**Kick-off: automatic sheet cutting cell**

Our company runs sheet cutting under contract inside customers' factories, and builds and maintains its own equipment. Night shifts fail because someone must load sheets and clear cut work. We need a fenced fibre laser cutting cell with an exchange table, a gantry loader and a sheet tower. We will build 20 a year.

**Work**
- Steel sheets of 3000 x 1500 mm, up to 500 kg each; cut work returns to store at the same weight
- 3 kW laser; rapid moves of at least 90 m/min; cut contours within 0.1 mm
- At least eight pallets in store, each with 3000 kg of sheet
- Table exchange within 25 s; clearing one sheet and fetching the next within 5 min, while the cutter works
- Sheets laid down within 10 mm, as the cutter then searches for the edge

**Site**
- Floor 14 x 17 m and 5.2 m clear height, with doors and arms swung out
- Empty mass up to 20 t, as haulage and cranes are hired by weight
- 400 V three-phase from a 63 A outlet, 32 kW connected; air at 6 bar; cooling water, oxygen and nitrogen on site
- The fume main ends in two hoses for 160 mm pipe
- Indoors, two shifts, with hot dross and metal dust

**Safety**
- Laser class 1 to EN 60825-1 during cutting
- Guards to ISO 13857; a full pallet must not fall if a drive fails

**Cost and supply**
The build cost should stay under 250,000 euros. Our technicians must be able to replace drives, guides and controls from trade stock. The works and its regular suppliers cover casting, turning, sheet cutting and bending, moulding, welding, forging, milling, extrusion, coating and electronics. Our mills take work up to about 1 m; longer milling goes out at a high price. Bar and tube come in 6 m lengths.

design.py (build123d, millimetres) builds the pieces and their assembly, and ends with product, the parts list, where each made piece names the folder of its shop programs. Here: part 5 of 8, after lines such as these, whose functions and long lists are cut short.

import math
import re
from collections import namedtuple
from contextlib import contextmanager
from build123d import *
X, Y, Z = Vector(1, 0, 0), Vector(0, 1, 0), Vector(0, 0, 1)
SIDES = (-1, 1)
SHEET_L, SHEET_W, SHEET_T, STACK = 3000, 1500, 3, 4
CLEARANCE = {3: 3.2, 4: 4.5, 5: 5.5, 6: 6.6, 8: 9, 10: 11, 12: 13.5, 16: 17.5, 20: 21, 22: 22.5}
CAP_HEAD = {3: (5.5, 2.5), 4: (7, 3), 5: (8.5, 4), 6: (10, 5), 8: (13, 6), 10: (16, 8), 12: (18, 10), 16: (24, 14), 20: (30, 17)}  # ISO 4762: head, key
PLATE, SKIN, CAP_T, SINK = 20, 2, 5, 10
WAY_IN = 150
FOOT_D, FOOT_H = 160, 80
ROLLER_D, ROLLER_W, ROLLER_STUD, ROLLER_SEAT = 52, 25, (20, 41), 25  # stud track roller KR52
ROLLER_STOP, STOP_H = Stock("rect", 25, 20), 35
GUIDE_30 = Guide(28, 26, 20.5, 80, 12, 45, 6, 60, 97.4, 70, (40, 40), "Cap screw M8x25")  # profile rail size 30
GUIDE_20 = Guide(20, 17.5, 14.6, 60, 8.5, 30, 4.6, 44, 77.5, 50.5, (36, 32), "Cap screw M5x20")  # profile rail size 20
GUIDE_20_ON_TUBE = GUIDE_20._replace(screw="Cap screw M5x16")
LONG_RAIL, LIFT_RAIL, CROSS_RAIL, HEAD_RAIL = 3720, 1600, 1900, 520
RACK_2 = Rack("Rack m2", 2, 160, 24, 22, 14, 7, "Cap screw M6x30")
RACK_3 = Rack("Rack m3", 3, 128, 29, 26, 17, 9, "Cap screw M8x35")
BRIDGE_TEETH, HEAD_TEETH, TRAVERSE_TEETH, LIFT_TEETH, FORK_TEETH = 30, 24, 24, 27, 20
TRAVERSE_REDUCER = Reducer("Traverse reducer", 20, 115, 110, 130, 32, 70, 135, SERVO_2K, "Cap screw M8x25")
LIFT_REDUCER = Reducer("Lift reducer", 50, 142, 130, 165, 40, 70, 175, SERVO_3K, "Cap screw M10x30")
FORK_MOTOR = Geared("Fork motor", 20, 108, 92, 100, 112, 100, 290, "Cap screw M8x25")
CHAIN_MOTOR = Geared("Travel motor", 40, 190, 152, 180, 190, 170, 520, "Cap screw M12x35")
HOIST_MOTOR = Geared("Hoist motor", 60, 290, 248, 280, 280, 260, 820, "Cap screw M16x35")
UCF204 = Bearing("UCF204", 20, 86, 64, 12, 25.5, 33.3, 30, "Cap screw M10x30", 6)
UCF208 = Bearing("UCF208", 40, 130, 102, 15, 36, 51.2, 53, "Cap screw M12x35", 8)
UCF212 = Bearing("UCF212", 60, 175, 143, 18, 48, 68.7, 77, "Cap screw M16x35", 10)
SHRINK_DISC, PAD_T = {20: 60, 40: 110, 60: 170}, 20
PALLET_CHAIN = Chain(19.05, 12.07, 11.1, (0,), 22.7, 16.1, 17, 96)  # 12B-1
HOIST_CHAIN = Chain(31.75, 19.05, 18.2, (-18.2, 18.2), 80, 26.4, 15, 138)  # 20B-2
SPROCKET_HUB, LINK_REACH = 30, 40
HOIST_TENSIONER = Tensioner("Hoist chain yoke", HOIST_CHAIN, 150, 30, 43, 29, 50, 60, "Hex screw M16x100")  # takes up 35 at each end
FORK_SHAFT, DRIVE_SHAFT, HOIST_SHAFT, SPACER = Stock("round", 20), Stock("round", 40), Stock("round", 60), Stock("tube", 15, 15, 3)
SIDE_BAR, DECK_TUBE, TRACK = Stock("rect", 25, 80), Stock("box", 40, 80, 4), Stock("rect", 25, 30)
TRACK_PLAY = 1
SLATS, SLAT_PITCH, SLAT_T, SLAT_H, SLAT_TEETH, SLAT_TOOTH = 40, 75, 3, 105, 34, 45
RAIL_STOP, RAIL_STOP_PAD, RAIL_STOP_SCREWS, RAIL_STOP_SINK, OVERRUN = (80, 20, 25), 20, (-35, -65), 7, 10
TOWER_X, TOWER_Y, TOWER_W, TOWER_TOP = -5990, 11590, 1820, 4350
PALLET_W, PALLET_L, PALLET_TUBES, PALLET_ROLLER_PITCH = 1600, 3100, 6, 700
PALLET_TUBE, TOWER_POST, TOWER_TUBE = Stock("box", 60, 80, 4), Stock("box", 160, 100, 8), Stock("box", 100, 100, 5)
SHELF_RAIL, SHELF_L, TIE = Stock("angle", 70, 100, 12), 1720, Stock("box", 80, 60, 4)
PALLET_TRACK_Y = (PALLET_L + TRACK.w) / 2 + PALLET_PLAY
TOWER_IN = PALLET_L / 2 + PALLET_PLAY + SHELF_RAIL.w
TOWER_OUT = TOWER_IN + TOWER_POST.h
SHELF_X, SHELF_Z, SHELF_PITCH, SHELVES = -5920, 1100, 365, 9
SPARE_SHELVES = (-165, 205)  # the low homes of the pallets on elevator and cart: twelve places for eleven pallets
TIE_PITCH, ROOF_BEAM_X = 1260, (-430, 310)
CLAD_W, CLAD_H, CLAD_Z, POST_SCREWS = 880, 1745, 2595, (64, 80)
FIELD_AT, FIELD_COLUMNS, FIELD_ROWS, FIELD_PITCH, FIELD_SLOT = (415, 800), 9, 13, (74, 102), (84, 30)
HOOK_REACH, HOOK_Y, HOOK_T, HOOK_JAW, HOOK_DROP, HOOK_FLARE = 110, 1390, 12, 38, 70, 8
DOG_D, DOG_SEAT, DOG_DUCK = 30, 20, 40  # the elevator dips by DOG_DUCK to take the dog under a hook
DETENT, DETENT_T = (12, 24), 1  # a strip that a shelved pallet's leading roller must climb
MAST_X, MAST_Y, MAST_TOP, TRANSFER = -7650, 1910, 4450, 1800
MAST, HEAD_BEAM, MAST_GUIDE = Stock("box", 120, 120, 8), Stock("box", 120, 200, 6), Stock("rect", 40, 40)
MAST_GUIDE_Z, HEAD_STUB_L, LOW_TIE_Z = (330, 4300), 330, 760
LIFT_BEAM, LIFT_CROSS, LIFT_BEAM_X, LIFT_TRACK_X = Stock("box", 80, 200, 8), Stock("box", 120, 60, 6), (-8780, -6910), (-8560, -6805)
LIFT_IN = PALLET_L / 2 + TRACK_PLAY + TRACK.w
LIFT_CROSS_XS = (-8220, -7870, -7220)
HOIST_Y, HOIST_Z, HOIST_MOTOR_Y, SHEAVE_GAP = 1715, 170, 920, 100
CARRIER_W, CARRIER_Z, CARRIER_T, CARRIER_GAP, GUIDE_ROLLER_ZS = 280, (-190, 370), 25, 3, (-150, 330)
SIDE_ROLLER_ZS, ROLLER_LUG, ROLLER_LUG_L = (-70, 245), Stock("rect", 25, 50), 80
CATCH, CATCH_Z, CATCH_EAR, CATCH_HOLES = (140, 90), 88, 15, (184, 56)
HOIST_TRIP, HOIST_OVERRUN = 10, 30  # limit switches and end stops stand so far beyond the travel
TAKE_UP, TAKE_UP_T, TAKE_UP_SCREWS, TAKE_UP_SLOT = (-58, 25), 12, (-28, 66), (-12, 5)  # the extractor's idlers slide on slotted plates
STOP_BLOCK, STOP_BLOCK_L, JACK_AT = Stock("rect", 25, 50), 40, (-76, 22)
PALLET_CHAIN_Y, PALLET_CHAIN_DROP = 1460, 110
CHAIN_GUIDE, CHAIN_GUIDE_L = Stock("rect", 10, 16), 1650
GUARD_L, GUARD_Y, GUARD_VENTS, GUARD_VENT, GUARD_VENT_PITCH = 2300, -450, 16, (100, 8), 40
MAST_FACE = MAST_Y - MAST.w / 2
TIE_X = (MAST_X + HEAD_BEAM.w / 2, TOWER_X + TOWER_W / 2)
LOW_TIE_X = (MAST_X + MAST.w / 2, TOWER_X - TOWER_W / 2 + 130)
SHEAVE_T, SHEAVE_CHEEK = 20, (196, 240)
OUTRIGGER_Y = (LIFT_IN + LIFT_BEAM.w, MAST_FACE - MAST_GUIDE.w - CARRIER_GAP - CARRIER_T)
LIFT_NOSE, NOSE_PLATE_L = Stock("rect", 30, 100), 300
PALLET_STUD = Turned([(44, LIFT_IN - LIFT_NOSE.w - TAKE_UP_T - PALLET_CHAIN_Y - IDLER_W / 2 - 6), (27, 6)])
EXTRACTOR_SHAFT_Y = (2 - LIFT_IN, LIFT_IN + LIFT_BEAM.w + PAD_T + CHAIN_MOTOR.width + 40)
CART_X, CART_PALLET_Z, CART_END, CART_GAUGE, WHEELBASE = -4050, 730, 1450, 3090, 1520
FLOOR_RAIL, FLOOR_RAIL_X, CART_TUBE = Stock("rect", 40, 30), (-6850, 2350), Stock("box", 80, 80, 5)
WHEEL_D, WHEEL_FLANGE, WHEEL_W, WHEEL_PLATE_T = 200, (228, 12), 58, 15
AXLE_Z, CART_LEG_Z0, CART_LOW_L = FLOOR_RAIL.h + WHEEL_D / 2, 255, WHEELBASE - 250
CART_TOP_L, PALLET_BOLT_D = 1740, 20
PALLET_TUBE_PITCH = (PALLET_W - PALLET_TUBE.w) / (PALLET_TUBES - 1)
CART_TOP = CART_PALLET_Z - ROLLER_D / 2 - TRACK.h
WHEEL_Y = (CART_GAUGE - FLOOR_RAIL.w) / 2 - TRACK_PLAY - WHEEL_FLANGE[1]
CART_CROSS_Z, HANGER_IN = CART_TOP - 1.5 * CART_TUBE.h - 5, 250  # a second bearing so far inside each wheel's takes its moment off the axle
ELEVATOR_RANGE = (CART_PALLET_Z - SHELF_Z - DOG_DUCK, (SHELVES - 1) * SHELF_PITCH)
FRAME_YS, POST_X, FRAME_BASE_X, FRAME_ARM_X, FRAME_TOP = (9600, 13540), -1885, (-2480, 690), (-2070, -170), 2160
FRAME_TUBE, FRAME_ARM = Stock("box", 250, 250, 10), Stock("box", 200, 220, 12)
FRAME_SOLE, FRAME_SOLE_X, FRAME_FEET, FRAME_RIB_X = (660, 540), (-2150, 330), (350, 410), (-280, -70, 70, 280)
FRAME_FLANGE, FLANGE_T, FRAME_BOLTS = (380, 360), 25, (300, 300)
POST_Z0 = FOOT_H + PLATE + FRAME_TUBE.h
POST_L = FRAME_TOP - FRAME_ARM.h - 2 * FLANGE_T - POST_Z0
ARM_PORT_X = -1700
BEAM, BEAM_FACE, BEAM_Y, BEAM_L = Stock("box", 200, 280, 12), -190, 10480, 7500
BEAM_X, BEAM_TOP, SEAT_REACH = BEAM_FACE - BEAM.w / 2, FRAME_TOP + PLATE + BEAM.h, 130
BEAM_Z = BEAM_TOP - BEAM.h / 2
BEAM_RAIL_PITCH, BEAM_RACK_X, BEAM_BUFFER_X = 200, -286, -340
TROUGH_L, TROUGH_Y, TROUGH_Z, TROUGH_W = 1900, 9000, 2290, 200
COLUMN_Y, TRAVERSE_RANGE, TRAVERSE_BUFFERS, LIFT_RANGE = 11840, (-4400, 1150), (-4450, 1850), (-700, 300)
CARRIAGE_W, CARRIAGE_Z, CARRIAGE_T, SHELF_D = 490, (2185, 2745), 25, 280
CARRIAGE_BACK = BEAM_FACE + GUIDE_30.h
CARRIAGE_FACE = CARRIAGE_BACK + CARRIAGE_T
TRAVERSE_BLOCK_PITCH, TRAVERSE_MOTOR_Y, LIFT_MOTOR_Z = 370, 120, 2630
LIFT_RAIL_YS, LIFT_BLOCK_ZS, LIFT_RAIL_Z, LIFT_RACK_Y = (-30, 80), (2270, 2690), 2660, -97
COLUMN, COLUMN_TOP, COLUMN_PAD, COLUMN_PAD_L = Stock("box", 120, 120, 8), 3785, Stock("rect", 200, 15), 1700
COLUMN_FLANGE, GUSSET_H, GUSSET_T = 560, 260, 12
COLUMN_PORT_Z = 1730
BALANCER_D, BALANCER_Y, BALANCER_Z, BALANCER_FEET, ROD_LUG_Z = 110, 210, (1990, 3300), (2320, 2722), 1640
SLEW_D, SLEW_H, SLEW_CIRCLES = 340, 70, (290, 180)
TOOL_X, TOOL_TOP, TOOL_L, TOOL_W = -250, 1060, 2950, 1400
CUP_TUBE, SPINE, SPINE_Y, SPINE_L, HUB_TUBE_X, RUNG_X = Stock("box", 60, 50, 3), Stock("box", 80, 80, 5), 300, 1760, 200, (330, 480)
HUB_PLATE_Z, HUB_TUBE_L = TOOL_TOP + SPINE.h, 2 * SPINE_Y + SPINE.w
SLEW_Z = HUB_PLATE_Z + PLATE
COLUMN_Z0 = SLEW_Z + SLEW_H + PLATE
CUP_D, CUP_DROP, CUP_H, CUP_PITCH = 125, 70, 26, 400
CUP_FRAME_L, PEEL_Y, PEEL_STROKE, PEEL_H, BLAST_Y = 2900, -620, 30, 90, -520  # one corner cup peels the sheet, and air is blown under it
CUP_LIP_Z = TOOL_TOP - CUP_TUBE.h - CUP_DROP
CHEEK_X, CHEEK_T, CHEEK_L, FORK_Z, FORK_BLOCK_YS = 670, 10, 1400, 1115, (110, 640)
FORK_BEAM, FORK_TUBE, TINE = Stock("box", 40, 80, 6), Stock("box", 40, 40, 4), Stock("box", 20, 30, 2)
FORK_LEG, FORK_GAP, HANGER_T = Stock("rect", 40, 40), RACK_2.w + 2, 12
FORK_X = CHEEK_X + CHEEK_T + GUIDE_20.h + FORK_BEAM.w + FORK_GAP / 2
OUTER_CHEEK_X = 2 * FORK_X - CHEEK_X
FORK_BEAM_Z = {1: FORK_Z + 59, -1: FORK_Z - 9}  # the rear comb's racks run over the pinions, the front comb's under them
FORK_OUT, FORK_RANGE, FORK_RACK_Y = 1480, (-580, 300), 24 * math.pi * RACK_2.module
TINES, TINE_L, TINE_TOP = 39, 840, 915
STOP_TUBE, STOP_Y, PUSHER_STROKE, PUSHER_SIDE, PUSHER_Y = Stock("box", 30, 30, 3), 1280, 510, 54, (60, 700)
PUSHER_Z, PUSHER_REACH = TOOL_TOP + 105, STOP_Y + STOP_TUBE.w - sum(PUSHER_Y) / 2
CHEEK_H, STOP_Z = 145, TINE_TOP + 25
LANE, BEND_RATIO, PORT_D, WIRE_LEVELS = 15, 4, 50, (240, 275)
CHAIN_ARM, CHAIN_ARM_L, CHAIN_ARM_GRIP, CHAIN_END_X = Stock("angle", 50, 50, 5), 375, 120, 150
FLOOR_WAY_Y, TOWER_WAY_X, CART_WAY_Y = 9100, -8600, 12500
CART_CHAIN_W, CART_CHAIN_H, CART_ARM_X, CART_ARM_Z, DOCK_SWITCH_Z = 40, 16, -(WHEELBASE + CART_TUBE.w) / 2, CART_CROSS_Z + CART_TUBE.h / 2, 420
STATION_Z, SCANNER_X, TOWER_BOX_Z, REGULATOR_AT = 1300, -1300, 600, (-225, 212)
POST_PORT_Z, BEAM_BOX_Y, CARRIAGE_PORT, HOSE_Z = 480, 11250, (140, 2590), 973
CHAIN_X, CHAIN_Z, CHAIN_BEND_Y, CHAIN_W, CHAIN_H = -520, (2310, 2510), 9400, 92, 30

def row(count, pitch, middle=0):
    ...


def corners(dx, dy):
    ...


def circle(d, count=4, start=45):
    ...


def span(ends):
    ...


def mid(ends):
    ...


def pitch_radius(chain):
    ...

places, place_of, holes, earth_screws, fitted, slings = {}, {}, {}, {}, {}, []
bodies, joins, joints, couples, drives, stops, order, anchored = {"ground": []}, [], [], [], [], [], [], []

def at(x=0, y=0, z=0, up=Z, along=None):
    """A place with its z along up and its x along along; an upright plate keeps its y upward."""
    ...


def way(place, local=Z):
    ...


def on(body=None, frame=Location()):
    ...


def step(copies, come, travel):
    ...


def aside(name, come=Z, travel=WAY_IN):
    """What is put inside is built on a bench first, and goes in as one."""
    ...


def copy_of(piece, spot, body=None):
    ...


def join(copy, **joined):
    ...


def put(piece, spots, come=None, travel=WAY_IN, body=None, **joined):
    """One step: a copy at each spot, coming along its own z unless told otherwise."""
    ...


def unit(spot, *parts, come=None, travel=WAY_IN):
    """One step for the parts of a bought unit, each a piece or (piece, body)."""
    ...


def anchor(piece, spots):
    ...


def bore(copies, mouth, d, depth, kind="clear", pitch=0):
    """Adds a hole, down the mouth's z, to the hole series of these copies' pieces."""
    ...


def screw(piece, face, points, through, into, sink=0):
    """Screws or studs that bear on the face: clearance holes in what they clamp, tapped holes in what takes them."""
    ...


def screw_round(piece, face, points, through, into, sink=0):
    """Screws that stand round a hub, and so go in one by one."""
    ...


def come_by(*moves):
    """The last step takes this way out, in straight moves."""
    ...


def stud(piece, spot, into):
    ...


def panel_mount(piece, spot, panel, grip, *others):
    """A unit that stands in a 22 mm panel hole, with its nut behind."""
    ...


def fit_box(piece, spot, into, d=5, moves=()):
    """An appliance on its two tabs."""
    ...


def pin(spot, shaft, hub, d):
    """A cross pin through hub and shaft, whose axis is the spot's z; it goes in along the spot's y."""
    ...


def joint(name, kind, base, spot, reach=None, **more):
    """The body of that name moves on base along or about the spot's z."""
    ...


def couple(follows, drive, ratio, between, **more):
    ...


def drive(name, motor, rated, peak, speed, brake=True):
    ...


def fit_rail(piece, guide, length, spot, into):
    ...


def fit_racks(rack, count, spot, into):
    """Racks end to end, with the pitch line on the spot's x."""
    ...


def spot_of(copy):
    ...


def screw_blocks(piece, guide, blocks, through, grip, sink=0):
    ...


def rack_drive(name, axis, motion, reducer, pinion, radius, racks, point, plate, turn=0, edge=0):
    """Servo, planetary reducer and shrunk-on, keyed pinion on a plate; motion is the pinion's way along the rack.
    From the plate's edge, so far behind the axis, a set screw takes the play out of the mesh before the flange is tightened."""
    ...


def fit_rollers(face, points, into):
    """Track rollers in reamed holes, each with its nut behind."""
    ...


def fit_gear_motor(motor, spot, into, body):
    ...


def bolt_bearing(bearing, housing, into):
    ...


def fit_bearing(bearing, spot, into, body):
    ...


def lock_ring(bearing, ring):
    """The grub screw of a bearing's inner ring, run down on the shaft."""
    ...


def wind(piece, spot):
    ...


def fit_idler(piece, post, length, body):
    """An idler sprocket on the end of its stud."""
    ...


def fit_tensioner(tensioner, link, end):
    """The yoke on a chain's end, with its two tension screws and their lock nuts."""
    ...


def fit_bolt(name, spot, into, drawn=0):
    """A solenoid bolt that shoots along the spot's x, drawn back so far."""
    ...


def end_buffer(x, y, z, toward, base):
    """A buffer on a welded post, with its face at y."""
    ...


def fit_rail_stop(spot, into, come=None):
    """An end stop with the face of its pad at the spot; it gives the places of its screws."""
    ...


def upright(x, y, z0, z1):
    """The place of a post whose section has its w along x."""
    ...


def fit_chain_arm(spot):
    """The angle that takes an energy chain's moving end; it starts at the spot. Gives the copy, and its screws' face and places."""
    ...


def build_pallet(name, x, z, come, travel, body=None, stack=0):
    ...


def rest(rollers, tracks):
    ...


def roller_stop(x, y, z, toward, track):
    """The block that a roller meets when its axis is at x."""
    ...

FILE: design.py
def build_cart():
    rails = {s: [anchor("Floor rail", at(x, s * CART_GAUGE / 2, FLOOR_RAIL.h / 2)) for x in row(2, span(FLOOR_RAIL_X) / 2, mid(FLOOR_RAIL_X))] for s in SIDES}
    for x in row(6, 800):  # floor anchors
        bore(rails[1][0], spot_of(rails[1][0]) * Pos(x, 0, FLOOR_RAIL.h / 2), CLEARANCE[8], FLOOR_RAIL.h, "countersunk")
    chock = math.sqrt(STOP_H * (WHEEL_D - STOP_H)) + (WHEELBASE - ROLLER_D) / 2
    for s in SIDES:
        roller_stop(SHELF_X - chock, s * CART_GAUGE / 2, FLOOR_RAIL.h, 1, rails[s][0])
        roller_stop(CART_END + chock, s * CART_GAUGE / 2, FLOOR_RAIL.h, -1, rails[s][1])
    inside = (CART_GAUGE - CART_TUBE.w) / 2
    plates, tracks = {}, []
    with on("cart", Pos(CART_X, 0)):
        with aside("cart"):
            for s in SIDES:
                with aside(f"cart side {s + 2}", s * Y):
                    beam = put("Cart top beam", at(0, s * CART_GAUGE / 2, CART_TOP - CART_TUBE.h / 2))
                    tracks.append(put("Pallet track", at(0, s * PALLET_TRACK_Y, CART_TOP + TRACK.h / 2), weld=beam))
                    roller_stop(PALLET_ROLLER_PITCH, s * PALLET_TRACK_Y, CART_TOP + TRACK.h, -1, tracks[-1])
                    legs = put("Cart leg", [upright(t * WHEELBASE / 2, s * CART_GAUGE / 2, CART_LEG_Z0, CART_TOP - CART_TUBE.h) for t in SIDES], come=-Z, weld=beam)
                    for t, leg in zip(SIDES, legs):
                        plates[s, t] = put("Wheel plate", at(t * WHEELBASE / 2, s * inside, AXLE_Z, -s * Y), weld=leg)
                    put("Cart low beam", at(0, s * CART_GAUGE / 2, AXLE_Z + 50), come=s * Y, weld=[plates[s, t] for t in SIDES])
                if s < 0:
                    crosses = put("Cart cross tube", [at(t * WHEELBASE / 2, 0, CART_CROSS_Z, along=Y) for t in SIDES], come=Y)
                for leg, cross in zip(legs, crosses):
                    join(leg, weld=cross)
            hangers = {(s, t): put("Axle hanger", at(t * WHEELBASE / 2, s * (inside - HANGER_IN), AXLE_Z, -s * Y), weld=cross)
                       for s in SIDES for t, cross in zip(SIDES, crosses)}
            arm, face, points = fit_chain_arm(at(CART_ARM_X, CART_WAY_Y - TOWER_Y - CHAIN_ARM.h / 2, CART_ARM_Z, Y, -Z))
            screw("Button screw M6x12", face, points[1:], arm, crosses[0])
            # the bolt stands behind a pallet tube and is drawn back for the extractor
            spot = at((PALLET_TUBE_PITCH - PALLET_TUBE.w - PALLET_BOLT_D) / 2 - 2, inside, CART_TOP - CART_TUBE.h / 2, -Y, Z)
            fit_bolt("pallet bolt", spot, beam)
            for t, body in zip(SIDES, ("cart drive axle", "cart axle")):
                seats = [plates[s, t] for s in SIDES] + [hangers[s, t] for s in SIDES if (s, t) != (1, -1)]
                rings = [fit_bearing(UCF208, spot_of(seat) * Pos(0, 0, WHEEL_PLATE_T), seat, body) for seat in seats]
                if t < 0:
                    motor = fit_gear_motor(CHAIN_MOTOR, spot_of(hangers[1, t]) * Pos(0, 0, WHEEL_PLATE_T), hangers[1, t], body)
                with on(body):
                    axle = put("Cart axle", at(t * WHEELBASE / 2, 0, AXLE_Z, along=Y), come=-Y, travel=CART_GAUGE + WAY_IN)
                    for s in SIDES:
                        wheel = put("Cart wheel", at(t * WHEELBASE / 2, s * WHEEL_Y, AXLE_Z, s * Y))
                        pin(spot_of(wheel) * Pos(0, 0, WHEEL_W + SPROCKET_HUB / 2), axle, wheel, DRIVE_SHAFT.w)
                    for ring in rings:
                        lock_ring(UCF208, ring)
                    if t < 0:
                        join(motor[1], clamp=axle)
                joint(body, "hinge", "cart", at(t * WHEELBASE / 2, 0, AXLE_Z, Y))
                couple(body, "cart", math.degrees(2 / WHEEL_D), [wheel, rails[1][0]], friction=True)
        rest(build_pallet("cart pallet", 0, CART_PALLET_Z, Z, WAY_IN, stack=STACK)[0], tracks)
        joint("cart", "slide", "ground", at(z=AXLE_Z, up=X), (SHELF_X - CART_X, CART_END - CART_X), lifts_off=True)
    drive("cart", motor, 4000, 6000, 250)


def build_rack():
    """Rack and masts are welded where they stand, without the bolted splices for shipping"""
    post_xs, post_y = row(2, TOWER_W - TOWER_POST.w, TOWER_X), TOWER_IN + TOWER_POST.h / 2
    levels = [SHELF_Z + k * SHELF_PITCH for k in range(SHELVES)]
    detent_x = SHELF_X + PALLET_ROLLER_PITCH - math.sqrt(DETENT_T * ROLLER_D) - TRACK_PLAY - DETENT[0] / 2
    posts, rungs, rails = {}, {}, {}
    for s in SIDES:
        posts[s] = []
        for x, hand, top in zip(post_xs, ("left", "right"), (TOWER_TOP - CAP_T, TOWER_TOP + TOWER_TUBE.h - CAP_T)):
            foot = anchor("Tower foot", at(x, s * post_y))
            posts[s].append(put(f"Tower post {hand}", at(x, s * post_y, mid((PLATE, top)), s * Y, Z), come=Z, weld=foot))
            put("Tower post cap", at(x, s * post_y, top), weld=posts[s][-1])
        rungs[s] = put("Tower rung", [at(TOWER_X, s * post_y, z, along=-s * X) for z in row(3, TOWER_TOP - TOWER_TUBE.h / 2 - CLAD_Z, CLAD_Z)], come=s * Y, weld=posts[s])
        rails[s] = []
        for z in levels + [SHELF_Z + spare - DETENT_T for spare in SPARE_SHELVES]:  # the elevator stops level with the top of the detent
            spot = at(TOWER_X + (TOWER_W - SHELF_L) / 2, s * TOWER_IN, z - ROLLER_D / 2, -Z, s * X)
            rails[s].append(put("Shelf rail", spot, come=-s * Y, weld=posts[s]))
            roller_stop(SHELF_X + PALLET_ROLLER_PITCH, s * (PALLET_TRACK_Y + 5), z - ROLLER_D / 2, -1, rails[s][-1])
            put("Detent strip", at(detent_x, s * PALLET_TRACK_Y, z - ROLLER_D / 2), travel=40, weld=rails[s][-1])
    right = [posts[s][1] for s in SIDES]
    # the cart's legs pass this switch: it sets the encoder right after any slip, and proves that the cart is docked
    fitted["dock switch"] = fit_box("Limit switch", at(post_xs[1], -TOWER_IN, DOCK_SWITCH_Z, Y), right[0])
    beams = put("Tower side beam", [at(post_xs[1] + 10, 0, TOWER_TOP + TOWER_TUBE.h * k, along=Y) for k in (0.5, -1.3)], come=X, weld=right)[:1]
    for x in ROOF_BEAM_X:
        beams.append(put("Tower roof beam", at(TOWER_X + x, 0, TOWER_TOP + TOWER_TUBE.h / 2, along=Y), weld=[rungs[s][2] for s in SIDES]))
        for s in SIDES:
            put("Tower beam cap", at(TOWER_X + x, s * (TOWER_OUT - CAP_T), TOWER_TOP + TOWER_TUBE.h / 2, s * Y), weld=beams[-1])
    for s in SIDES:
        for u, v in corners(2, 2):  # four like sheets, turned about the middle of the face
            up = Y * -u * v
            spot = at(TOWER_X, s * (TOWER_OUT + SKIN / 2) - up.Y * SKIN / 2, CLAD_Z, up, u * X)
            sheet = put("Cladding", spot, come=s * Y)
            for z, rung in ((20, rungs[s][1]), (CLAD_H - 35, rungs[s][1 + int(v)])):
                screw("Button screw M5x8", at(TOWER_X + u * FIELD_AT[0], s * (TOWER_OUT + SKIN), CLAD_Z + v * z, s * Y), [(x, 0) for x in row(2, 580)], sheet, rung)
            spot = at(post_xs[u > 0], s * (TOWER_OUT + SKIN), CLAD_Z + v * POST_SCREWS[1] / 2, s * Y)
            screw("Button screw M8x12", spot, [(x, 0) for x in row(2, POST_SCREWS[0])], sheet, posts[s][u > 0])
    return beams, posts, [(z, [rails[s][k] for s in SIDES]) for k, z in enumerate(levels)]


def build_take_up(name, nose):
    """An idler's stud on its slotted plate, with the jack screw that tensions the chain."""
    block = put("Stop block", upright(JACK_AT[0], 0, 0, STOP_BLOCK_L), come=Z, weld=nose)
    with aside(name):
        plate = put("Idler plate", at())
        post = put("Pallet idler stud", at(z=TAKE_UP_T), weld=plate)
    screw("Cap screw M12x35", at(TAKE_UP_SCREWS[0], 0, TAKE_UP_T), [(0, y) for y in row(2, TAKE_UP_SCREWS[1])], plate, nose)
    put("Nut M16", at(JACK_AT[0] - STOP_BLOCK.w / 2, 0, JACK_AT[1], -X), travel=15)
    stud("Hex screw M16x100", at(-PALLET_STUD.steps[0][0] / 2 - 100, 0, JACK_AT[1], -X), block)
    return post


def build_platform():
    """The elevator's platform with its pallet extractor."""
    axis_z, track_z, idler_x = SHELF_Z - PALLET_CHAIN_DROP, SHELF_Z - ROLLER_D / 2, SHELF_X - PALLET_W / 2 - HOOK_REACH
    shaft_x, radius = idler_x - PALLET_CHAIN.span * PALLET_CHAIN.pitch, pitch_radius(PALLET_CHAIN)
    beams, studs, anchors, links, pads, lugs = {}, {}, {}, {}, {}, {}
    for s, end in zip(SIDES, ("front", "rear")):
        beams[s] = put(f"Lift beam {end}", at(mid(LIFT_BEAM_X), s * (LIFT_IN + LIFT_BEAM.w / 2), axis_z))
        if s < 0:
            crosses = put("Lift cross tube", [at(x, 0, axis_z, along=Y) for x in LIFT_CROSS_XS])
        join(beams[s], weld=crosses)
        bore(beams[s], at(LIFT_CROSS_XS[1], s * (LIFT_IN + LIFT_BEAM.w), axis_z, s * Y), 20, LIFT_BEAM.w)
        track = put("Pallet track", at(mid(LIFT_TRACK_X), s * (LIFT_IN - TRACK.w / 2), track_z - TRACK.h / 2), weld=beams[s])
        roller_stop(SHELF_X - TRANSFER - PALLET_ROLLER_PITCH, s * (LIFT_IN - TRACK.w / 2), track_z, 1, track)
        spot = at(LIFT_TRACK_X[1] - NOSE_PLATE_L / 2, s * (LIFT_IN - LIFT_NOSE.w / 2), track_z - TRACK.h - LIFT_NOSE.h / 2)
        nose = put("Lift nose", spot, come=-s * Y, weld=[beams[s], track])
        with on(frame=at(idler_x, s * (LIFT_IN - LIFT_NOSE.w), axis_z, -s * Y, X)):
            studs[s] = build_take_up(f"{end} take-up", nose)
        arms = [put("Outrigger", at(MAST_X + t * CARRIER_W / 2, s * mid(OUTRIGGER_Y), axis_z, -t * X, s * Y), come=s * Y, weld=beams[s]) for t in SIDES]
        carrier = put("Roller carrier", at(MAST_X, s * OUTRIGGER_Y[1], axis_z, s * Y), weld=arms)
        anchors[s] = arms[0], carrier
        lugs[s] = put("Roller lug", [at(MAST_X + 13 + ROLLER_LUG.w / 2, s * OUTRIGGER_Y[1], axis_z + z, s * Y, Z) for z in SIDE_ROLLER_ZS], weld=carrier)
        pads[s] = put("Flange pad", at(shaft_x, s * LIFT_IN, axis_z, -s * Y), weld=beams[s])
        put("Chain guide", at(mid((shaft_x, idler_x)), s * PALLET_CHAIN_Y, axis_z + (LIFT_CROSS.h + CHAIN_GUIDE.h) / 2), weld=crosses)
    face = at(shaft_x, LIFT_IN + LIFT_BEAM.w, axis_z, Y, X)
    pad = put("Flange pad", face, weld=beams[1])
    for s in SIDES:
        outside = at(MAST_X, s * (OUTRIGGER_Y[1] + CARRIER_T), axis_z, s * Y)
        for z, lug in zip(SIDE_ROLLER_ZS, lugs[s]):
            fit_rollers(at(MAST_X + 13, s * (MAST_FACE - MAST_GUIDE.h - (ROLLER_D + TRACK_PLAY) / 2), axis_z + z, -X), [(0, 0)], lug)
        fit_rollers(outside, [(x, z) for x in row(2, MAST_GUIDE.w + ROLLER_D + 0.6) for z in GUIDE_ROLLER_ZS], anchors[s][1])
        gear = put("Safety gear", outside * Pos(0, CATCH_Z))
        screw("Cap screw M12x35", outside * Pos(0, CATCH_Z, CATCH_EAR), corners(*CATCH_HOLES), gear, anchors[s][1])
        links[s] = put("Hoist link", at(MAST_X - pitch_radius(HOIST_CHAIN), s * HOIST_Y, axis_z, -Y, Z), come=Z, travel=300)
        screw("Cap screw M12x35", at(MAST_X - CARRIER_W / 2, s * HOIST_Y, axis_z, -X), corners(56, 100), anchors[s][0], links[s])
        for t in SIDES:  # the upper yoke levels the platform, the lower one tensions the loop
            fit_tensioner(HOIST_TENSIONER, links[s], t)
    rings = [fit_bearing(UCF208, spot_of(pads[s]) * Pos(0, 0, PAD_T), pads[s], "extractor shaft") for s in SIDES]
    bore(beams[1], face, DRIVE_SHAFT.w + 5, LIFT_BEAM.w)
    motor = fit_gear_motor(CHAIN_MOTOR, face * Pos(0, 0, PAD_T), pad, "extractor shaft")
    hubs = [at(shaft_x, s * PALLET_CHAIN_Y, axis_z, s * Y, X) for s in SIDES]
    with on("extractor shaft"):
        wheels = put("Chain sprocket", hubs, come=Z)
        shaft = put("Extractor shaft", at(shaft_x, mid(EXTRACTOR_SHAFT_Y), axis_z, along=Y), come=Y, travel=span(EXTRACTOR_SHAFT_Y) + 10)
        for hub, wheel, ring in zip(hubs, wheels, rings):
            pin(hub * Pos(0, 0, (PALLET_CHAIN.width + SPROCKET_HUB) / 2), shaft, wheel, DRIVE_SHAFT.w)
            lock_ring(UCF208, ring)
        join(motor[1], clamp=shaft)
    joint("extractor shaft", "hinge", "elevator", hubs[1])
    for s, end, hub, wheel in zip(SIDES, ("front", "rear"), hubs, wheels):
        idler = fit_idler("Chain idler", studs[s], sum(length for _, length in PALLET_STUD.steps), f"{end} extractor idler")
        chain = wind("Pallet chain", hub)
        couple(f"{end} extractor idler", "extractor shaft", s * -1, [idler, wheel], belt=chain)
    with on("extractor", Pos(idler_x - TRANSFER, 0, axis_z + radius)), aside("dog bar"):
        bar = put("Dog bar", at(along=Y))
        for s in SIDES:
            dog = put("Dog link", at(0, s * PALLET_CHAIN_Y, up=s * Y), weld=bar)
            bore(dog, at(0, s * (PALLET_CHAIN_Y - LINK_REACH), up=-s * Y), DOG_D + 0.3, DOG_SEAT)
        joint("extractor", "slide", "elevator", at(up=X), (0, TRANSFER), after={"elevator": SPARE_SHELVES[0]})
    couple("extractor shaft", "extractor", math.degrees(1 / radius), [wheels[1], dog], belt=chain)
    drive("extractor", motor, 7700, 11500, 250)
    fit_box("Height sensor", at(MAST_X - 300, LIFT_IN + LIFT_BEAM.w, axis_z, Y), beams[1])  # a laser distance sensor that looks down at the floor
    return links, bar


def build_elevator(roof_beams, rack_posts):
    sheave_z, radius = HOIST_Z + HOIST_CHAIN.span * HOIST_CHAIN.pitch, pitch_radius(HOIST_CHAIN)
    masts, plates, cheeks, axis_z = {}, {}, {}, SHELF_Z - PALLET_CHAIN_DROP
    with on("elevator"), aside("platform", -X):
        links, bar = build_platform()
    for s in SIDES:
        with aside(f"mast {s + 2}", s * Y):
            foot = anchor("Mast foot", at(MAST_X, s * MAST_Y))
            masts[s] = put("Mast", upright(MAST_X, s * MAST_Y, PLATE, MAST_TOP), come=Z, weld=foot)
            plates[s] = put("Hoist bearing plate", at(MAST_X, s * MAST_FACE, HOIST_Z, -s * Y), weld=[masts[s], foot])
            put("Mast guide", upright(MAST_X, s * (MAST_FACE - MAST_GUIDE.h / 2), *MAST_GUIDE_Z), come=-s * Y, weld=masts[s])
            for t, travel, roller in zip(SIDES, ELEVATOR_RANGE, GUIDE_ROLLER_ZS):
                z = axis_z + travel + roller + t * (HOIST_OVERRUN + (ROLLER_D + STOP_BLOCK.h) / 2)
                put("Stop block", [at(x, s * (MAST_FACE - STOP_BLOCK_L / 2), z, along=-s * Y) for x in row(2, 70, MAST_X)], come=-s * Y, weld=masts[s])
            for out in (X, -X, s * Y):
                spot = Pos(MAST_X, s * MAST_Y, PLATE) * at(up=out.cross(Z), along=out) * Pos(MAST.w / 2, 0, -GUSSET_T / 2)
                put("Foot rib", spot, come=out, weld=[masts[s], foot])
            earth_screws.setdefault("tower", stud("Button screw M6x12", at(MAST_X + MAST.h / 2, s * MAST_Y, MAST_GUIDE_Z[0], X), masts[s]))
            tie = put("Low tie", at(mid(LOW_TIE_X), s * MAST_Y, LOW_TIE_Z), come=X, weld=masts[s])
            stub = put("Low tie stub", at(LOW_TIE_X[1] - 50, s * mid((TOWER_OUT, MAST_Y - TIE.w / 2)), LOW_TIE_Z, along=Y), weld=tie)
            for t in SIDES:
                put("Corner gusset", at(LOW_TIE_X[0], s * MAST_Y - t * GUSSET_T / 2, LOW_TIE_Z + t * TIE.h / 2, t * Y, X), come=X, weld=[tie, masts[s]])
            fitted["slack switch", s] = fit_box("Limit switch", at(MAST_X, s * (HOIST_Y + 15), PLATE, along=Y), foot)  # it sees the chain sag off its sprocket
        join(stub, weld=rack_posts[s][0])
    with aside("head beam"):
        beam_z, stub_y = MAST_TOP + HEAD_BEAM.h / 2, HOIST_Y + SHEAVE_GAP / 2 + SHEAVE_T
        beam = put("Head beam", at(MAST_X, 0, beam_z, along=Y))
        for s in SIDES:
            inner = put("Sheave inner cheek", at(MAST_X, s * (HOIST_Y - SHEAVE_GAP / 2), beam_z, -s * Y), come=s * Y, weld=beam)
            hood = put("Sheave hood", at(MAST_X, s * HOIST_Y, beam_z, along=Y), come=s * Y, weld=inner)
            cheeks[s] = put("Sheave outer cheek", at(MAST_X, s * (HOIST_Y + SHEAVE_GAP / 2), beam_z, s * Y), weld=hood), inner
            stub = put("Head stub", at(MAST_X, s * (stub_y + HEAD_STUB_L / 2), beam_z, along=Y), come=s * Y, weld=[cheeks[s][0], masts[s]])
            put("Head stub cap", at(MAST_X, s * (stub_y + HEAD_STUB_L), beam_z, s * Y), weld=stub)
    put("Tower tie", [at(mid(TIE_X), y, TOWER_TOP + TOWER_TUBE.h + TIE.h / 2) for y in row(3, TIE_PITCH)], weld=[beam, *roof_beams])

    hubs = [at(MAST_X, s * HOIST_Y, HOIST_Z, -s * Y, Z) for s in SIDES]
    with aside("hoist", -X, 400):
        foot = anchor("Mast foot", at(MAST_X, HOIST_MOTOR_Y + 100))
        plate = put("Hoist motor plate", at(MAST_X, HOIST_MOTOR_Y - PLATE, HOIST_Z, Y), come=Z, weld=foot)
        motor = fit_gear_motor(HOIST_MOTOR, at(MAST_X, HOIST_MOTOR_Y, HOIST_Z, Y), plate, "hoist shaft")
        with on("hoist shaft"):
            shaft = put("Hoist shaft", at(MAST_X, 0, HOIST_Z, along=Y), come=-Y, travel=1000)
            join(motor[1], clamp=shaft)
            wheels, housings = [], []
            for s, hub in zip(SIDES, hubs):
                wheels.append(put("Hoist sprocket", hub, come=s * Y, travel=200))
                pin(hub * Pos(0, 0, (HOIST_CHAIN.width + SPROCKET_HUB) / 2), shaft, wheels[-1], HOIST_SHAFT.w)
                housing, ring = unit(at(MAST_X, s * (MAST_FACE - PLATE), HOIST_Z, -s * Y), ("UCF212 housing", "ground"), "UCF212 ring", come=s * Y)
                lock_ring(UCF212, ring)
                housings.append(housing)
    joint("hoist shaft", "hinge", "ground", hubs[0])
    for s, end, hub, wheel, housing in zip(SIDES, ("front", "rear"), hubs, wheels, housings):
        bolt_bearing(UCF212, housing, plates[s])
        sheave = at(MAST_X, s * HOIST_Y, sheave_z, Y)
        idler, _ = unit(sheave, ("Hoist idler", f"{end} sheave"), "Hoist idler ring", come=-Z, travel=250)
        screw("Cap screw M20x140", at(MAST_X, s * stub_y, sheave_z, s * Y), [(0, 0)], *cheeks[s])
        joint(f"{end} sheave", "hinge", "ground", sheave)
        chain = wind("Hoist chain", hub)
        couple(f"{end} sheave", "hoist shaft", 1, [idler, wheel], belt=chain)
    anchor("Shaft guard", at(MAST_X, GUARD_Y, along=Y))
    come_by(2 * HOIST_Z * Z, -TRANSFER * X)
    side = MAST_X - MAST.w / 2
    for t, travel, edge in zip(SIDES, ELEVATOR_RANGE, CARRIER_Z):
        z = axis_z + travel + edge + t * HOIST_TRIP
        fitted["hoist switch", t] = fit_box("Limit switch", at(side, -MAST_FACE - 25, z, -X), masts[-1])
    fitted["tower box"] = fit_box("Tool box", at(side, -MAST_Y, TOWER_BOX_Z, -X), masts[-1])
    fitted["tower stop"] = fit_box("Stop station", at(side, -MAST_Y, STATION_Z, -X), masts[-1])
    joint("elevator", "slide", "ground", at(MAST_X, 0, SHELF_Z), ELEVATOR_RANGE)
    couple("hoist shaft", "elevator", math.degrees(1 / radius), [wheels[1], links[1]], belt=chain)
    drive("elevator", motor, 44500, 66000, 150)
    _, hooks = build_pallet("lifted pallet", SHELF_X - TRANSFER, SHELF_Z, Z, WAY_IN, "pallet")
    joint("pallet", "slide", "elevator", at(SHELF_X - TRANSFER, 0, SHELF_Z, X), (0, TRANSFER), lifts_off=True, after={"elevator": SPARE_SHELVES[0]})
    couple("pallet", "extractor", 1, [hooks[0], bar])


def build_store():
    with on(frame=Pos(0, TOWER_Y)):
        build_cart()
        beams, posts, shelves = build_rack()
        build_elevator(beams, posts)
        for k, (z, rails) in enumerate(shelves):
            rest(build_pallet(f"pallet {k + 1}", SHELF_X, z, Z, 60)[0], rails)
            come_by((STOP_H + 3) * Z, TOWER_W * X)  # set in by forklift

def build_frame(y):
    """One C-frame of the loader: foot beam, post and arm."""
    base_z, flange_z, arm_z = FOOT_H + PLATE, POST_Z0 + POST_L, FRAME_TOP - FRAME_ARM.h / 2
    with on(frame=Pos(0, y)):
        with aside(f"post at {y}"):
            base = put("Frame base", at(mid(FRAME_BASE_X), 0, base_z + FRAME_TUBE.h / 2))
            soles = put("Frame sole", [at(x, 0, FOOT_H) for x in FRAME_SOLE_X], come=-Z, weld=base)
            for s, end, x, sole in zip(SIDES, FRAME_BASE_X, FRAME_SOLE_X, soles):
                put("Frame base cap", at(end, 0, base_z + FRAME_TUBE.h / 2, s * X), weld=base)
                for t in SIDES:
                    put("Frame rib", [at(x + u - t * GUSSET_T / 2, t * FRAME_TUBE.w / 2, base_z, t * X) for u in FRAME_RIB_X], come=t * Y, weld=[base, sole])
            post = put("Frame post", upright(POST_X, 0, POST_Z0, flange_z), come=Z, weld=base)
            put("Post stay", [at(POST_X - FRAME_TUBE.w / 2, v - GUSSET_T / 2, POST_Z0, Y) for v in row(2, 170)], come=-X, weld=[base, post])
            bore(post, at(POST_X, -FRAME_TUBE.h / 2, POST_PORT_Z, -Y), PORT_D, FRAME_TUBE.wall)
            flange = put("Post flange", at(POST_X, 0, flange_z), weld=post)
            earth_screws.setdefault("loader", stud("Button screw M6x12", at(POST_X + 250, -FRAME_TUBE.w / 2, base_z + 100, -Y), base))
            for x, sole in zip(FRAME_SOLE_X, soles):
                anchored.extend(screw("Levelling foot", at(x, 0, FOOT_H, -Z), corners(*FRAME_FEET), [], sole))
                spots = [at(x, v) for v in row(2, FRAME_FEET[1])]  # two foundation bolts hang in each sole, and are grouted in once it is level
                for spot in spots:
                    bore(sole, spot * Pos(0, 0, base_z), CLEARANCE[16], PLATE)
                put("Anchor rod", spots)
                put("Nut M16", [spot * Pos(0, 0, base_z) for spot in spots])
                put("Nut M16", [spot * at(z=FOOT_H, up=-Z) for spot in spots])
        fitted["loader stop", y] = fit_box("Stop station", at(POST_X, FRAME_TUBE.h / 2, STATION_Z, Y), post)
        if y == FRAME_YS[0]:
            for s in SIDES:
                fit_box("Area scanner", at(SCANNER_X, s * FRAME_TUBE.w / 2, base_z + FRAME_TUBE.h / 2, s * Y), base)
        with aside(f"arm at {y}"):
            arm = put("Frame arm", at(mid(FRAME_ARM_X), 0, arm_z))
            bore(arm, at(ARM_PORT_X, -FRAME_ARM.w / 2, arm_z + 20, -Y), PORT_D, FRAME_ARM.wall)
            foot = put("Arm flange", at(POST_X, 0, flange_z + FLANGE_T), come=-Z, weld=arm)
            for t in SIDES:
                put("Foot rib", [at(x - t * GUSSET_T / 2, t * FRAME_ARM.w / 2, flange_z + 2 * FLANGE_T, t * X) for x in row(3, 100, POST_X)], come=t * Y, weld=[arm, foot])
            bore([foot, arm], at(POST_X, 0, flange_z + FLANGE_T, -Z), PORT_D, FLANGE_T + FRAME_ARM.wall)
            bore(arm, at(CHAIN_X, FRAME_ARM.w / 2, arm_z, Y), PORT_D, FRAME_ARM.wall)
            seat = put("Beam seat", at(BEAM_X, 0, FRAME_TOP), weld=arm)
            for s, end in zip(SIDES, FRAME_ARM_X):
                put("Frame arm cap", at(end, 0, arm_z, s * X), weld=arm)
                put("Corner gusset", [at(x - s * GUSSET_T / 2, s * FRAME_ARM.w / 2, FRAME_TOP, s * X) for x in row(2, 190, BEAM_X)], come=s * Y, weld=[arm, seat])
        screw("Cap screw M16x50", at(POST_X, 0, flange_z + 2 * FLANGE_T), corners(*FRAME_BOLTS) + corners(100, FRAME_BOLTS[1]), foot, flange)
    return seat


def build_comb(s, cheeks):
    """One fork comb on its two sliding beams; it slides into its guide blocks from outside."""
    name, end = ("forks", "rear") if s > 0 else ("front fork", "front")
    beam_z, beam_y, racks = FORK_BEAM_Z[s], s * (FORK_OUT - CROSS_RAIL / 2), {}
    bar_y, bar_top = s * (FORK_OUT - FORK_TUBE.w / 2), TINE_TOP + FORK_TUBE.h
    with on(name), aside(name, s * Y, 1200):
        bar = put("Comb bar", at(TOOL_X, bar_y, TINE_TOP + FORK_TUBE.h / 2))
        put("Tine", [at(x, s * (FORK_OUT - TINE_L / 2), TINE_TOP - TINE.h / 2, along=Y) for x in row(TINES, SLAT_PITCH, TOOL_X)], come=-Z, weld=bar)
        beams = {}
        for t in SIDES:
            x = t * (FORK_X - s * (FORK_GAP + FORK_BEAM.w) / 2)
            leg = put(f"Fork leg {end}", upright(x, bar_y, bar_top, beam_z - FORK_BEAM.h / 2), come=Z, weld=bar)
            beams[t] = put("Fork beam right" if t > 0 else "Fork beam left", at(x, beam_y, beam_z, along=s * Y), weld=leg)
        for t in SIDES:
            face = t * (FORK_X - s * FORK_GAP / 2)
            fit_rail("Cross rail", GUIDE_20_ON_TUBE, CROSS_RAIL, at(face - s * t * FORK_BEAM.w, beam_y, beam_z, -s * t * X), beams[t])
            pitch_line = at(face, s * FORK_RACK_Y, FORK_Z + s * FORK_TEETH * RACK_2.module / 2, s * t * X, -t * Y)
            racks[t] = fit_racks(RACK_2, 1, pitch_line, beams[t])[0]
    stop_y, stop_z = s * (FORK_BLOCK_YS[0] - GUIDE_20.length / 2 - FORK_RANGE[1] - OVERRUN), beam_z + (GUIDE_20.rail_w + RAIL_STOP[1]) / 2 + 1
    with on(name):  # a stop beside each rail keeps the comb in its blocks; its screws go in through the cheek
        for t in SIDES:
            spot = at(t * (FORK_X - s * (FORK_GAP / 2 + FORK_BEAM.w)), stop_y, stop_z, -s * t * X, s * Y)
            for place in fit_rail_stop(spot, beams[t], Z):
                bore(cheeks[t], place * Pos(0, 0, GUIDE_20.h + CHEEK_T), CAP_HEAD[6][0] + 2, CHEEK_T)
            come_by(60 * way(spot))
    joint(name, "slide", "swivel", at(z=FORK_Z, up=s * Y), FORK_RANGE, after={f"{side} pusher": -PUSHER_STROKE for side in ("front", "rear")})
    return racks


def build_separator(tube):
    """The corner cup on its own cylinder, and the nozzle that blows a clinging second sheet off."""
    spot, under = at(0, PEEL_Y), at(0, PEEL_Y, -CUP_TUBE.h, -Z)
    panel_mount("Air nozzle", at(0, BLAST_Y, -CUP_TUBE.h, -Z, -X), tube, CUP_TUBE.h)
    bore(tube, spot, CLEARANCE[22], CUP_TUBE.h)
    cylinder = unit(spot, "Peel barrel", ("Peel rod", "peeler"))
    put("Panel nut", under, travel=CUP_DROP)
    put("Cup", under, travel=30, body="peeler", press=cylinder[1])
    joint("peeler", "slide", "swivel", spot, (0, PEEL_STROKE))
    drive("peeler", cylinder, 420, 420, 100, brake=False)  # at 4 bar


def build_tool():
    """The cup frame with its forks and stop bars; it returns the plate that the swivel takes."""
    tube_z, rail_y, end_x = TOOL_TOP - CUP_TUBE.h / 2, (TOOL_W - CUP_TUBE.w) / 2, (CUP_FRAME_L - CUP_TUBE.w) / 2
    plate = put("Tool hub plate", at(z=HUB_PLATE_Z))
    hubs = put("Tool hub tube", [at(s * HUB_TUBE_X, 0, TOOL_TOP + SPINE.h / 2, along=Y) for s in SIDES], come=-Z, weld=plate)
    spines = put("Tool spine", [at(0, s * SPINE_Y, TOOL_TOP - SPINE.h / 2) for s in SIDES], come=-Z, weld=hubs)
    put("Cup rung", [at(s * RUNG_X[0], 0, tube_z, along=Y) for s in SIDES], come=-Z, weld=spines)
    seats = [(s * RUNG_X[1], -s * 90, put("Cup rung", at(s * RUNG_X[1], 0, tube_z, along=Y), come=-Z, weld=spines)) for s in SIDES]
    rails = []
    for s, spine in zip(SIDES, spines):
        strut_y = s * mid((SPINE_Y + SPINE.w / 2, rail_y - CUP_TUBE.w / 2))
        struts = put("Tool strut", [at(x, strut_y, tube_z, along=Y) for x in row(3, 300)], come=-Z, weld=spine)
        rails.append(put("Cup rail", at(TOOL_X, s * rail_y, tube_z), come=s * Y, weld=struts))
        seats += [(x, s * rail_y, rails[-1]) for x in row(7, CUP_PITCH, TOOL_X)]
    seats += [(TOOL_X + s * end_x, 0, put("Cup end tube", at(TOOL_X + s * end_x, 0, tube_z, along=Y), weld=rails)) for s in SIDES]
    inner = {t: put("Motor cheek", at(t * CHEEK_X, 0, TOOL_TOP, t * X), come=Z, weld=spines + rails) for t in SIDES}
    outer = {t: put("Outer cheek", at(t * OUTER_CHEEK_X - CHEEK_T * (t > 0), 0, TOOL_TOP, X), come=Z, weld=spines + rails) for t in SIDES}
    for x, y, tube in seats:
        panel_mount("Cup stem", at(x, y, TOOL_TOP - CUP_TUBE.h, -Z), tube, CUP_TUBE.h, "Cup")
    for x in (-450, 370, 560):  # one ejector for each zone of cups
        fit_box("Ejector", at(x, SPINE_Y, TOOL_TOP, along=Y), spines[1])
    for x, piece in zip(row(2, 150), ("Tool box", "Valve block")):
        fitted[piece] = fit_box(piece, at(x, SPINE_Y, TOOL_TOP), spines[1])
    panel_mount("Thickness gauge", at(TOOL_X - end_x, rail_y - 150, TOOL_TOP - CUP_TUBE.h, -Z), seats[-2][2], CUP_TUBE.h)
    fit_box("Dump valve", at(75, -SPINE_Y, TOOL_TOP), spines[0])
    with on(frame=Pos(TOOL_X - end_x, 0, TOOL_TOP)):
        build_separator(seats[-2][2])

    motor = fit_gear_motor(FORK_MOTOR, at(-CHEEK_X, 0, FORK_Z, X, -Y), inner[-1], "fork shaft")
    ring = fit_bearing(UCF204, at(CHEEK_X, 0, FORK_Z, -X), inner[1], "fork shaft")
    radius, gears = FORK_TEETH * RACK_2.module / 2, {}
    with on("fork shaft", Pos(0, 0, FORK_Z)):
        shaft = put("Fork shaft", at(), come=X, travel=2 * OUTER_CHEEK_X)
        for t, hub in zip(SIDES, hubs):
            bore(hub, at(t * HUB_TUBE_X + SPINE.w / 2, up=X), FORK_SHAFT.w + 4, SPINE.w)
            bore(inner[t], at(t * CHEEK_X, up=-t * X), FORK_SHAFT.w + 4, CHEEK_T)
            bore(outer[t], at(t * OUTER_CHEEK_X, up=t * X), 48, CHEEK_T)
            gears[t] = put("Fork pinion", at(t * FORK_X, up=-t * X), come=t * X)
            pin(at(t * (FORK_X - 28), up=-t * X), shaft, gears[t], FORK_SHAFT.w)
        lock_ring(UCF204, ring)
        join(motor[1], clamp=shaft)
    joint("fork shaft", "hinge", "swivel", at(z=FORK_Z, up=X))
    racks = {}
    for s, cheeks in zip(SIDES, (outer, inner)):
        for t in SIDES:
            x = t * (FORK_X - s * (FORK_GAP / 2 + FORK_BEAM.w))
            blocks = put("Block 20", [at(x, s * y, FORK_BEAM_Z[s], -s * t * X) for y in FORK_BLOCK_YS], come=Z)
            screw_blocks("Cap screw M5x16", GUIDE_20, blocks, cheeks[t], CHEEK_T)
    for s, end in zip(SIDES, ("front", "rear")):
        rods = {}
        for t in SIDES:
            spot = at(t * OUTER_CHEEK_X, s * mid(PUSHER_Y), PUSHER_Z, t * X, s * Y)
            cylinder = unit(spot, "Pusher barrel", ("Pusher rod", f"{end} pusher"))
            screw("Cap screw M5x16", spot * at(z=-CHEEK_T, up=-Z), corners(span(PUSHER_Y) - 40, 30), outer[t], cylinder[0])
            rods[t] = cylinder[1]
        with on(f"{end} pusher"):
            rod_x, back = OUTER_CHEEK_X + PUSHER_SIDE / 2, s * (STOP_Y + STOP_TUBE.w)
            with aside(f"{end} stop bar", s * Y):
                bar = put("Stop bar", at(TOOL_X, s * (STOP_Y + STOP_TUBE.w / 2), STOP_Z))
                for x in row(3, TINES * SLAT_PITCH / 3, TOOL_X):
                    put("Stop comb", at(x, s * STOP_Y, TINE_TOP - 15, -s * Y), weld=bar)
                hangers = put("Stop hanger", [at(t * rod_x, back, STOP_Z - STOP_TUBE.h / 2, s * Y) for t in SIDES], weld=bar)
            for t, hanger in zip(SIDES, hangers):
                screw("Cap screw M8x25", at(t * rod_x, back + HANGER_T * s, PUSHER_Z, s * Y), [(0, 0)], hanger, rods[t])
        joint(f"{end} pusher", "slide", "swivel", at(rod_x, 0, PUSHER_Z, s * Y), (-PUSHER_STROKE, 0))
        drive(f"{end} pusher", cylinder, 840, 840, 300, brake=False)  # two cylinders pulling at 4 bar
    for s in SIDES:
        racks[s] = build_comb(s, inner if s > 0 else outer)
    couple("fork shaft", "forks", -math.degrees(1 / radius), [gears[1], racks[1][1]], unit=True)
    couple("front fork", "fork shaft", -math.radians(radius), [racks[-1][1], gears[1]], unit=True)
    drive("forks", motor, 3000, 4500, 200)
    return plate


def build_column(rods):
    """The lift column; it slides up into its guide blocks."""
    pad_x = -COLUMN.w / 2 - COLUMN_PAD.h
    with aside("column", -Z, 1700):
        flange = put("Column flange", at(z=COLUMN_Z0 - PLATE))
        column = put("Column", upright(0, 0, COLUMN_Z0, COLUMN_TOP), come=Z, weld=flange)
        put("Column cap", at(z=COLUMN_TOP), weld=column)
        corner = (COLUMN.w / 2 - 2 * COLUMN.wall) * math.sqrt(2) + 2 * COLUMN.wall
        for turn in range(45, 360, 90):
            put("Column gusset", Rot(0, 0, turn) * at(corner, GUSSET_T / 2, COLUMN_Z0, -Y), come=Z, weld=flange)
        pad = put("Column pad", at(pad_x + COLUMN_PAD.h / 2, 0, LIFT_RAIL_Z, -X, Z), weld=column)
        lugs = [put("Rod lug", at(0, s * COLUMN.w / 2, ROD_LUG_Z - PLATE, along=s * X), come=s * Y, weld=column) for s in SIDES]
        bore(column, at(-COLUMN.w / 2, 0, COLUMN_PORT_Z, -X), PORT_D, COLUMN.wall)
        for y in LIFT_RAIL_YS:
            fit_rail("Lift rail", GUIDE_30, LIFT_RAIL, at(pad_x, y, LIFT_RAIL_Z, -X, Z), pad)
        racks = fit_racks(RACK_3, 1, at(pad_x, LIFT_RACK_Y, LIFT_MOTOR_Z - mid(LIFT_RANGE), -X, -Z), pad)
    for s, lug, rod in zip(SIDES, lugs, rods):
        screw("Cap screw M12x35", at(0, s * BALANCER_Y, ROD_LUG_Z - PLATE, -Z), [(0, 0)], lug, rod)
    return flange, racks


def build_loader():
    seats = [build_frame(y) for y in FRAME_YS]
    rail_zs = row(2, BEAM_RAIL_PITCH, BEAM_Z)
    with aside("beam"):
        halves = [put("Beam front half", at(BEAM_X, BEAM_Y - BEAM_L / 4, BEAM_Z, along=Y))]
        halves.append(put("Beam rear half", at(BEAM_X, BEAM_Y + BEAM_L / 4, BEAM_Z, along=Y), come=Y, weld=halves[0]))

        def half(point):
            return halves[point.Y > BEAM_Y]

        buffers = []
        for s, beam, travel in zip(SIDES, halves, TRAVERSE_BUFFERS):
            put("Beam cap", at(BEAM_X, BEAM_Y + s * BEAM_L / 2, BEAM_Z, s * Y), weld=beam)
            buffers.append(end_buffer(BEAM_BUFFER_X, COLUMN_Y + travel + s * CARRIAGE_W / 2, BEAM_TOP, -s, beam))
        for s, beam, (spot, post), travel in zip(SIDES, halves, buffers, TRAVERSE_RANGE):
            stud("Buffer", spot, post)
            fitted["traverse switch", s] = fit_box("Limit switch", at(BEAM_FACE - 40, COLUMN_Y + travel + s * CARRIAGE_W / 2, BEAM_TOP), beam)
            for z in rail_zs:
                fit_rail("Long rail", GUIDE_30, LONG_RAIL, at(BEAM_FACE, BEAM_Y + s * LONG_RAIL / 2, z, X), beam)
        racks = fit_racks(RACK_3, 6, at(BEAM_RACK_X, BEAM_Y, BEAM_TOP, along=Y), half)
        fit_box("Field box", at(BEAM_FACE - BEAM.w, BEAM_BOX_Y, BEAM_Z + 20, -X), halves[1])
        for y in row(2, TROUGH_L + 2, TROUGH_Y):
            trough = put("Chain trough", at(BEAM_FACE - BEAM.w, y, TROUGH_Z, along=Y), come=-X)
            screw("Button screw M6x12", at(BEAM_FACE - BEAM.w - SKIN, y, TROUGH_Z + 45, -X), [(v, 0) for v in row(3, 800)], trough, half)
    for y, seat, beam in zip(FRAME_YS, seats, halves):
        screw("Cap screw M12x35", at(BEAM_X, y, FRAME_TOP, -Z), corners(100, FRAME_ARM.w + 1.4 * SEAT_REACH), seat, beam)

    with on("traverse", Pos(0, COLUMN_Y)):
        with aside("carriage", Y, 2700):
            plate = put("Carriage plate", at(CARRIAGE_FACE, 0, mid(CARRIAGE_Z), -X, Z))
            blocks = put("Block 30", [at(BEAM_FACE, y, z, X) for y in row(2, TRAVERSE_BLOCK_PITCH) for z in rail_zs], come=-X)
            blocks += put("Block 30", [at(CARRIAGE_FACE + GUIDE_30.h, y, z, -X, Z) for y in LIFT_RAIL_YS for z in LIFT_BLOCK_ZS], come=X)
            screw_blocks("Cap screw M8x35", GUIDE_30, blocks, plate, CARRIAGE_T)
            rods = []
            for s in SIDES:
                spot = at(0, s * BALANCER_Y)
                parts = [copy_of("Balancer barrel", spot), copy_of("Balancer rod", spot, "lift"),
                         *[copy_of("Balancer cap", spot * at(z=z - 30 * t, up=t * Z)) for t, z in zip(SIDES, BALANCER_Z)]]
                join(parts[0], crimp=parts[2:])  # the cylinder comes with its caps screwed in
                step(parts, X, WAY_IN)
                screw("Cap screw M10x30", at(CARRIAGE_BACK + SINK, s * BALANCER_Y, up=-X), [(y, z) for y in row(2, 36) for z in BALANCER_FEET], plate, parts[0], SINK)
                rods.append(parts[1])
            with on("lift"):
                flange, lift_racks = build_column(rods)
        shelf_z = BEAM_TOP + TRAVERSE_REDUCER.reach - CARRIAGE_T
        shelf = put("Carriage shelf", at(CARRIAGE_BACK - SHELF_D / 2, 0, shelf_z, along=Y), come=-X)
        screw_round("Cap screw M10x30", at(CARRIAGE_FACE - SINK, 0, shelf_z + CARRIAGE_T / 2, X), [(s * y, 0) for s in SIDES for y in (130, 210)], plate, shelf, SINK)
        motor = rack_drive("traverse", "traverse", Y, TRAVERSE_REDUCER, "Traverse pinion", TRAVERSE_TEETH * RACK_3.module / 2, racks,
                           (BEAM_RACK_X, TRAVERSE_MOTOR_Y, BEAM_TOP), shelf, 90)
        joint("traverse", "slide", "ground", at(BEAM_FACE, 0, BEAM_Z, Y), TRAVERSE_RANGE)
        drive("traverse", motor, 4980, 12000, 500, brake=False)
        motor = rack_drive("lift", "lift", -Z, LIFT_REDUCER, "Lift pinion", LIFT_TEETH * RACK_3.module / 2, lift_racks, (0, 0, LIFT_MOTOR_Z), plate, -90)
        joint("lift", "slide", "traverse", at(z=LIFT_MOTOR_Z), LIFT_RANGE)
        drive("lift", motor, 16000, 28000, 165)
        fit_box("Balance regulator", at(*REGULATOR_AT, shelf_z + CARRIAGE_T, along=Y), shelf)
        with aside("hood", Z, 400):
            wrap = put("Hood", at(along=-Y))
            sides = [put("Hood side", at(0, s * CARRIAGE_W / 2 + SKIN * (s > 0), up=-Y), come=s * Y, weld=wrap) for s in SIDES]
        for s, side in zip(SIDES, sides):
            screw("Button screw M6x12", at(mid((CARRIAGE_BACK, CARRIAGE_FACE)), s * (CARRIAGE_W / 2 + SKIN), LIFT_MOTOR_Z, s * Y), [(0, z) for z in row(2, 100)], side, plate)

        with on("swivel"), aside("tool", -Z, 40):
            hub = build_tool()
            swivel = unit(at(z=SLEW_Z), ("Slew housing", "lift"), "Slew ring")
            screw("Cap screw M12x35", at(z=HUB_PLATE_Z, up=-Z), circle(SLEW_CIRCLES[1], 8, 22.5), hub, swivel[1])
            put("Sheet", at(TOOL_X, 0, CUP_LIP_Z - SHEET_T), come=X, travel=SHEET_L)
        with on("lift"):
            screw_round("Cap screw M12x35", at(z=COLUMN_Z0), circle(SLEW_CIRCLES[0], 8, 22.5), flange, swivel[0])
        joint("swivel", "hinge", "lift", at(z=SLEW_Z), (0, 90))
        drive("swivel", swivel, 460, 1300, 19)
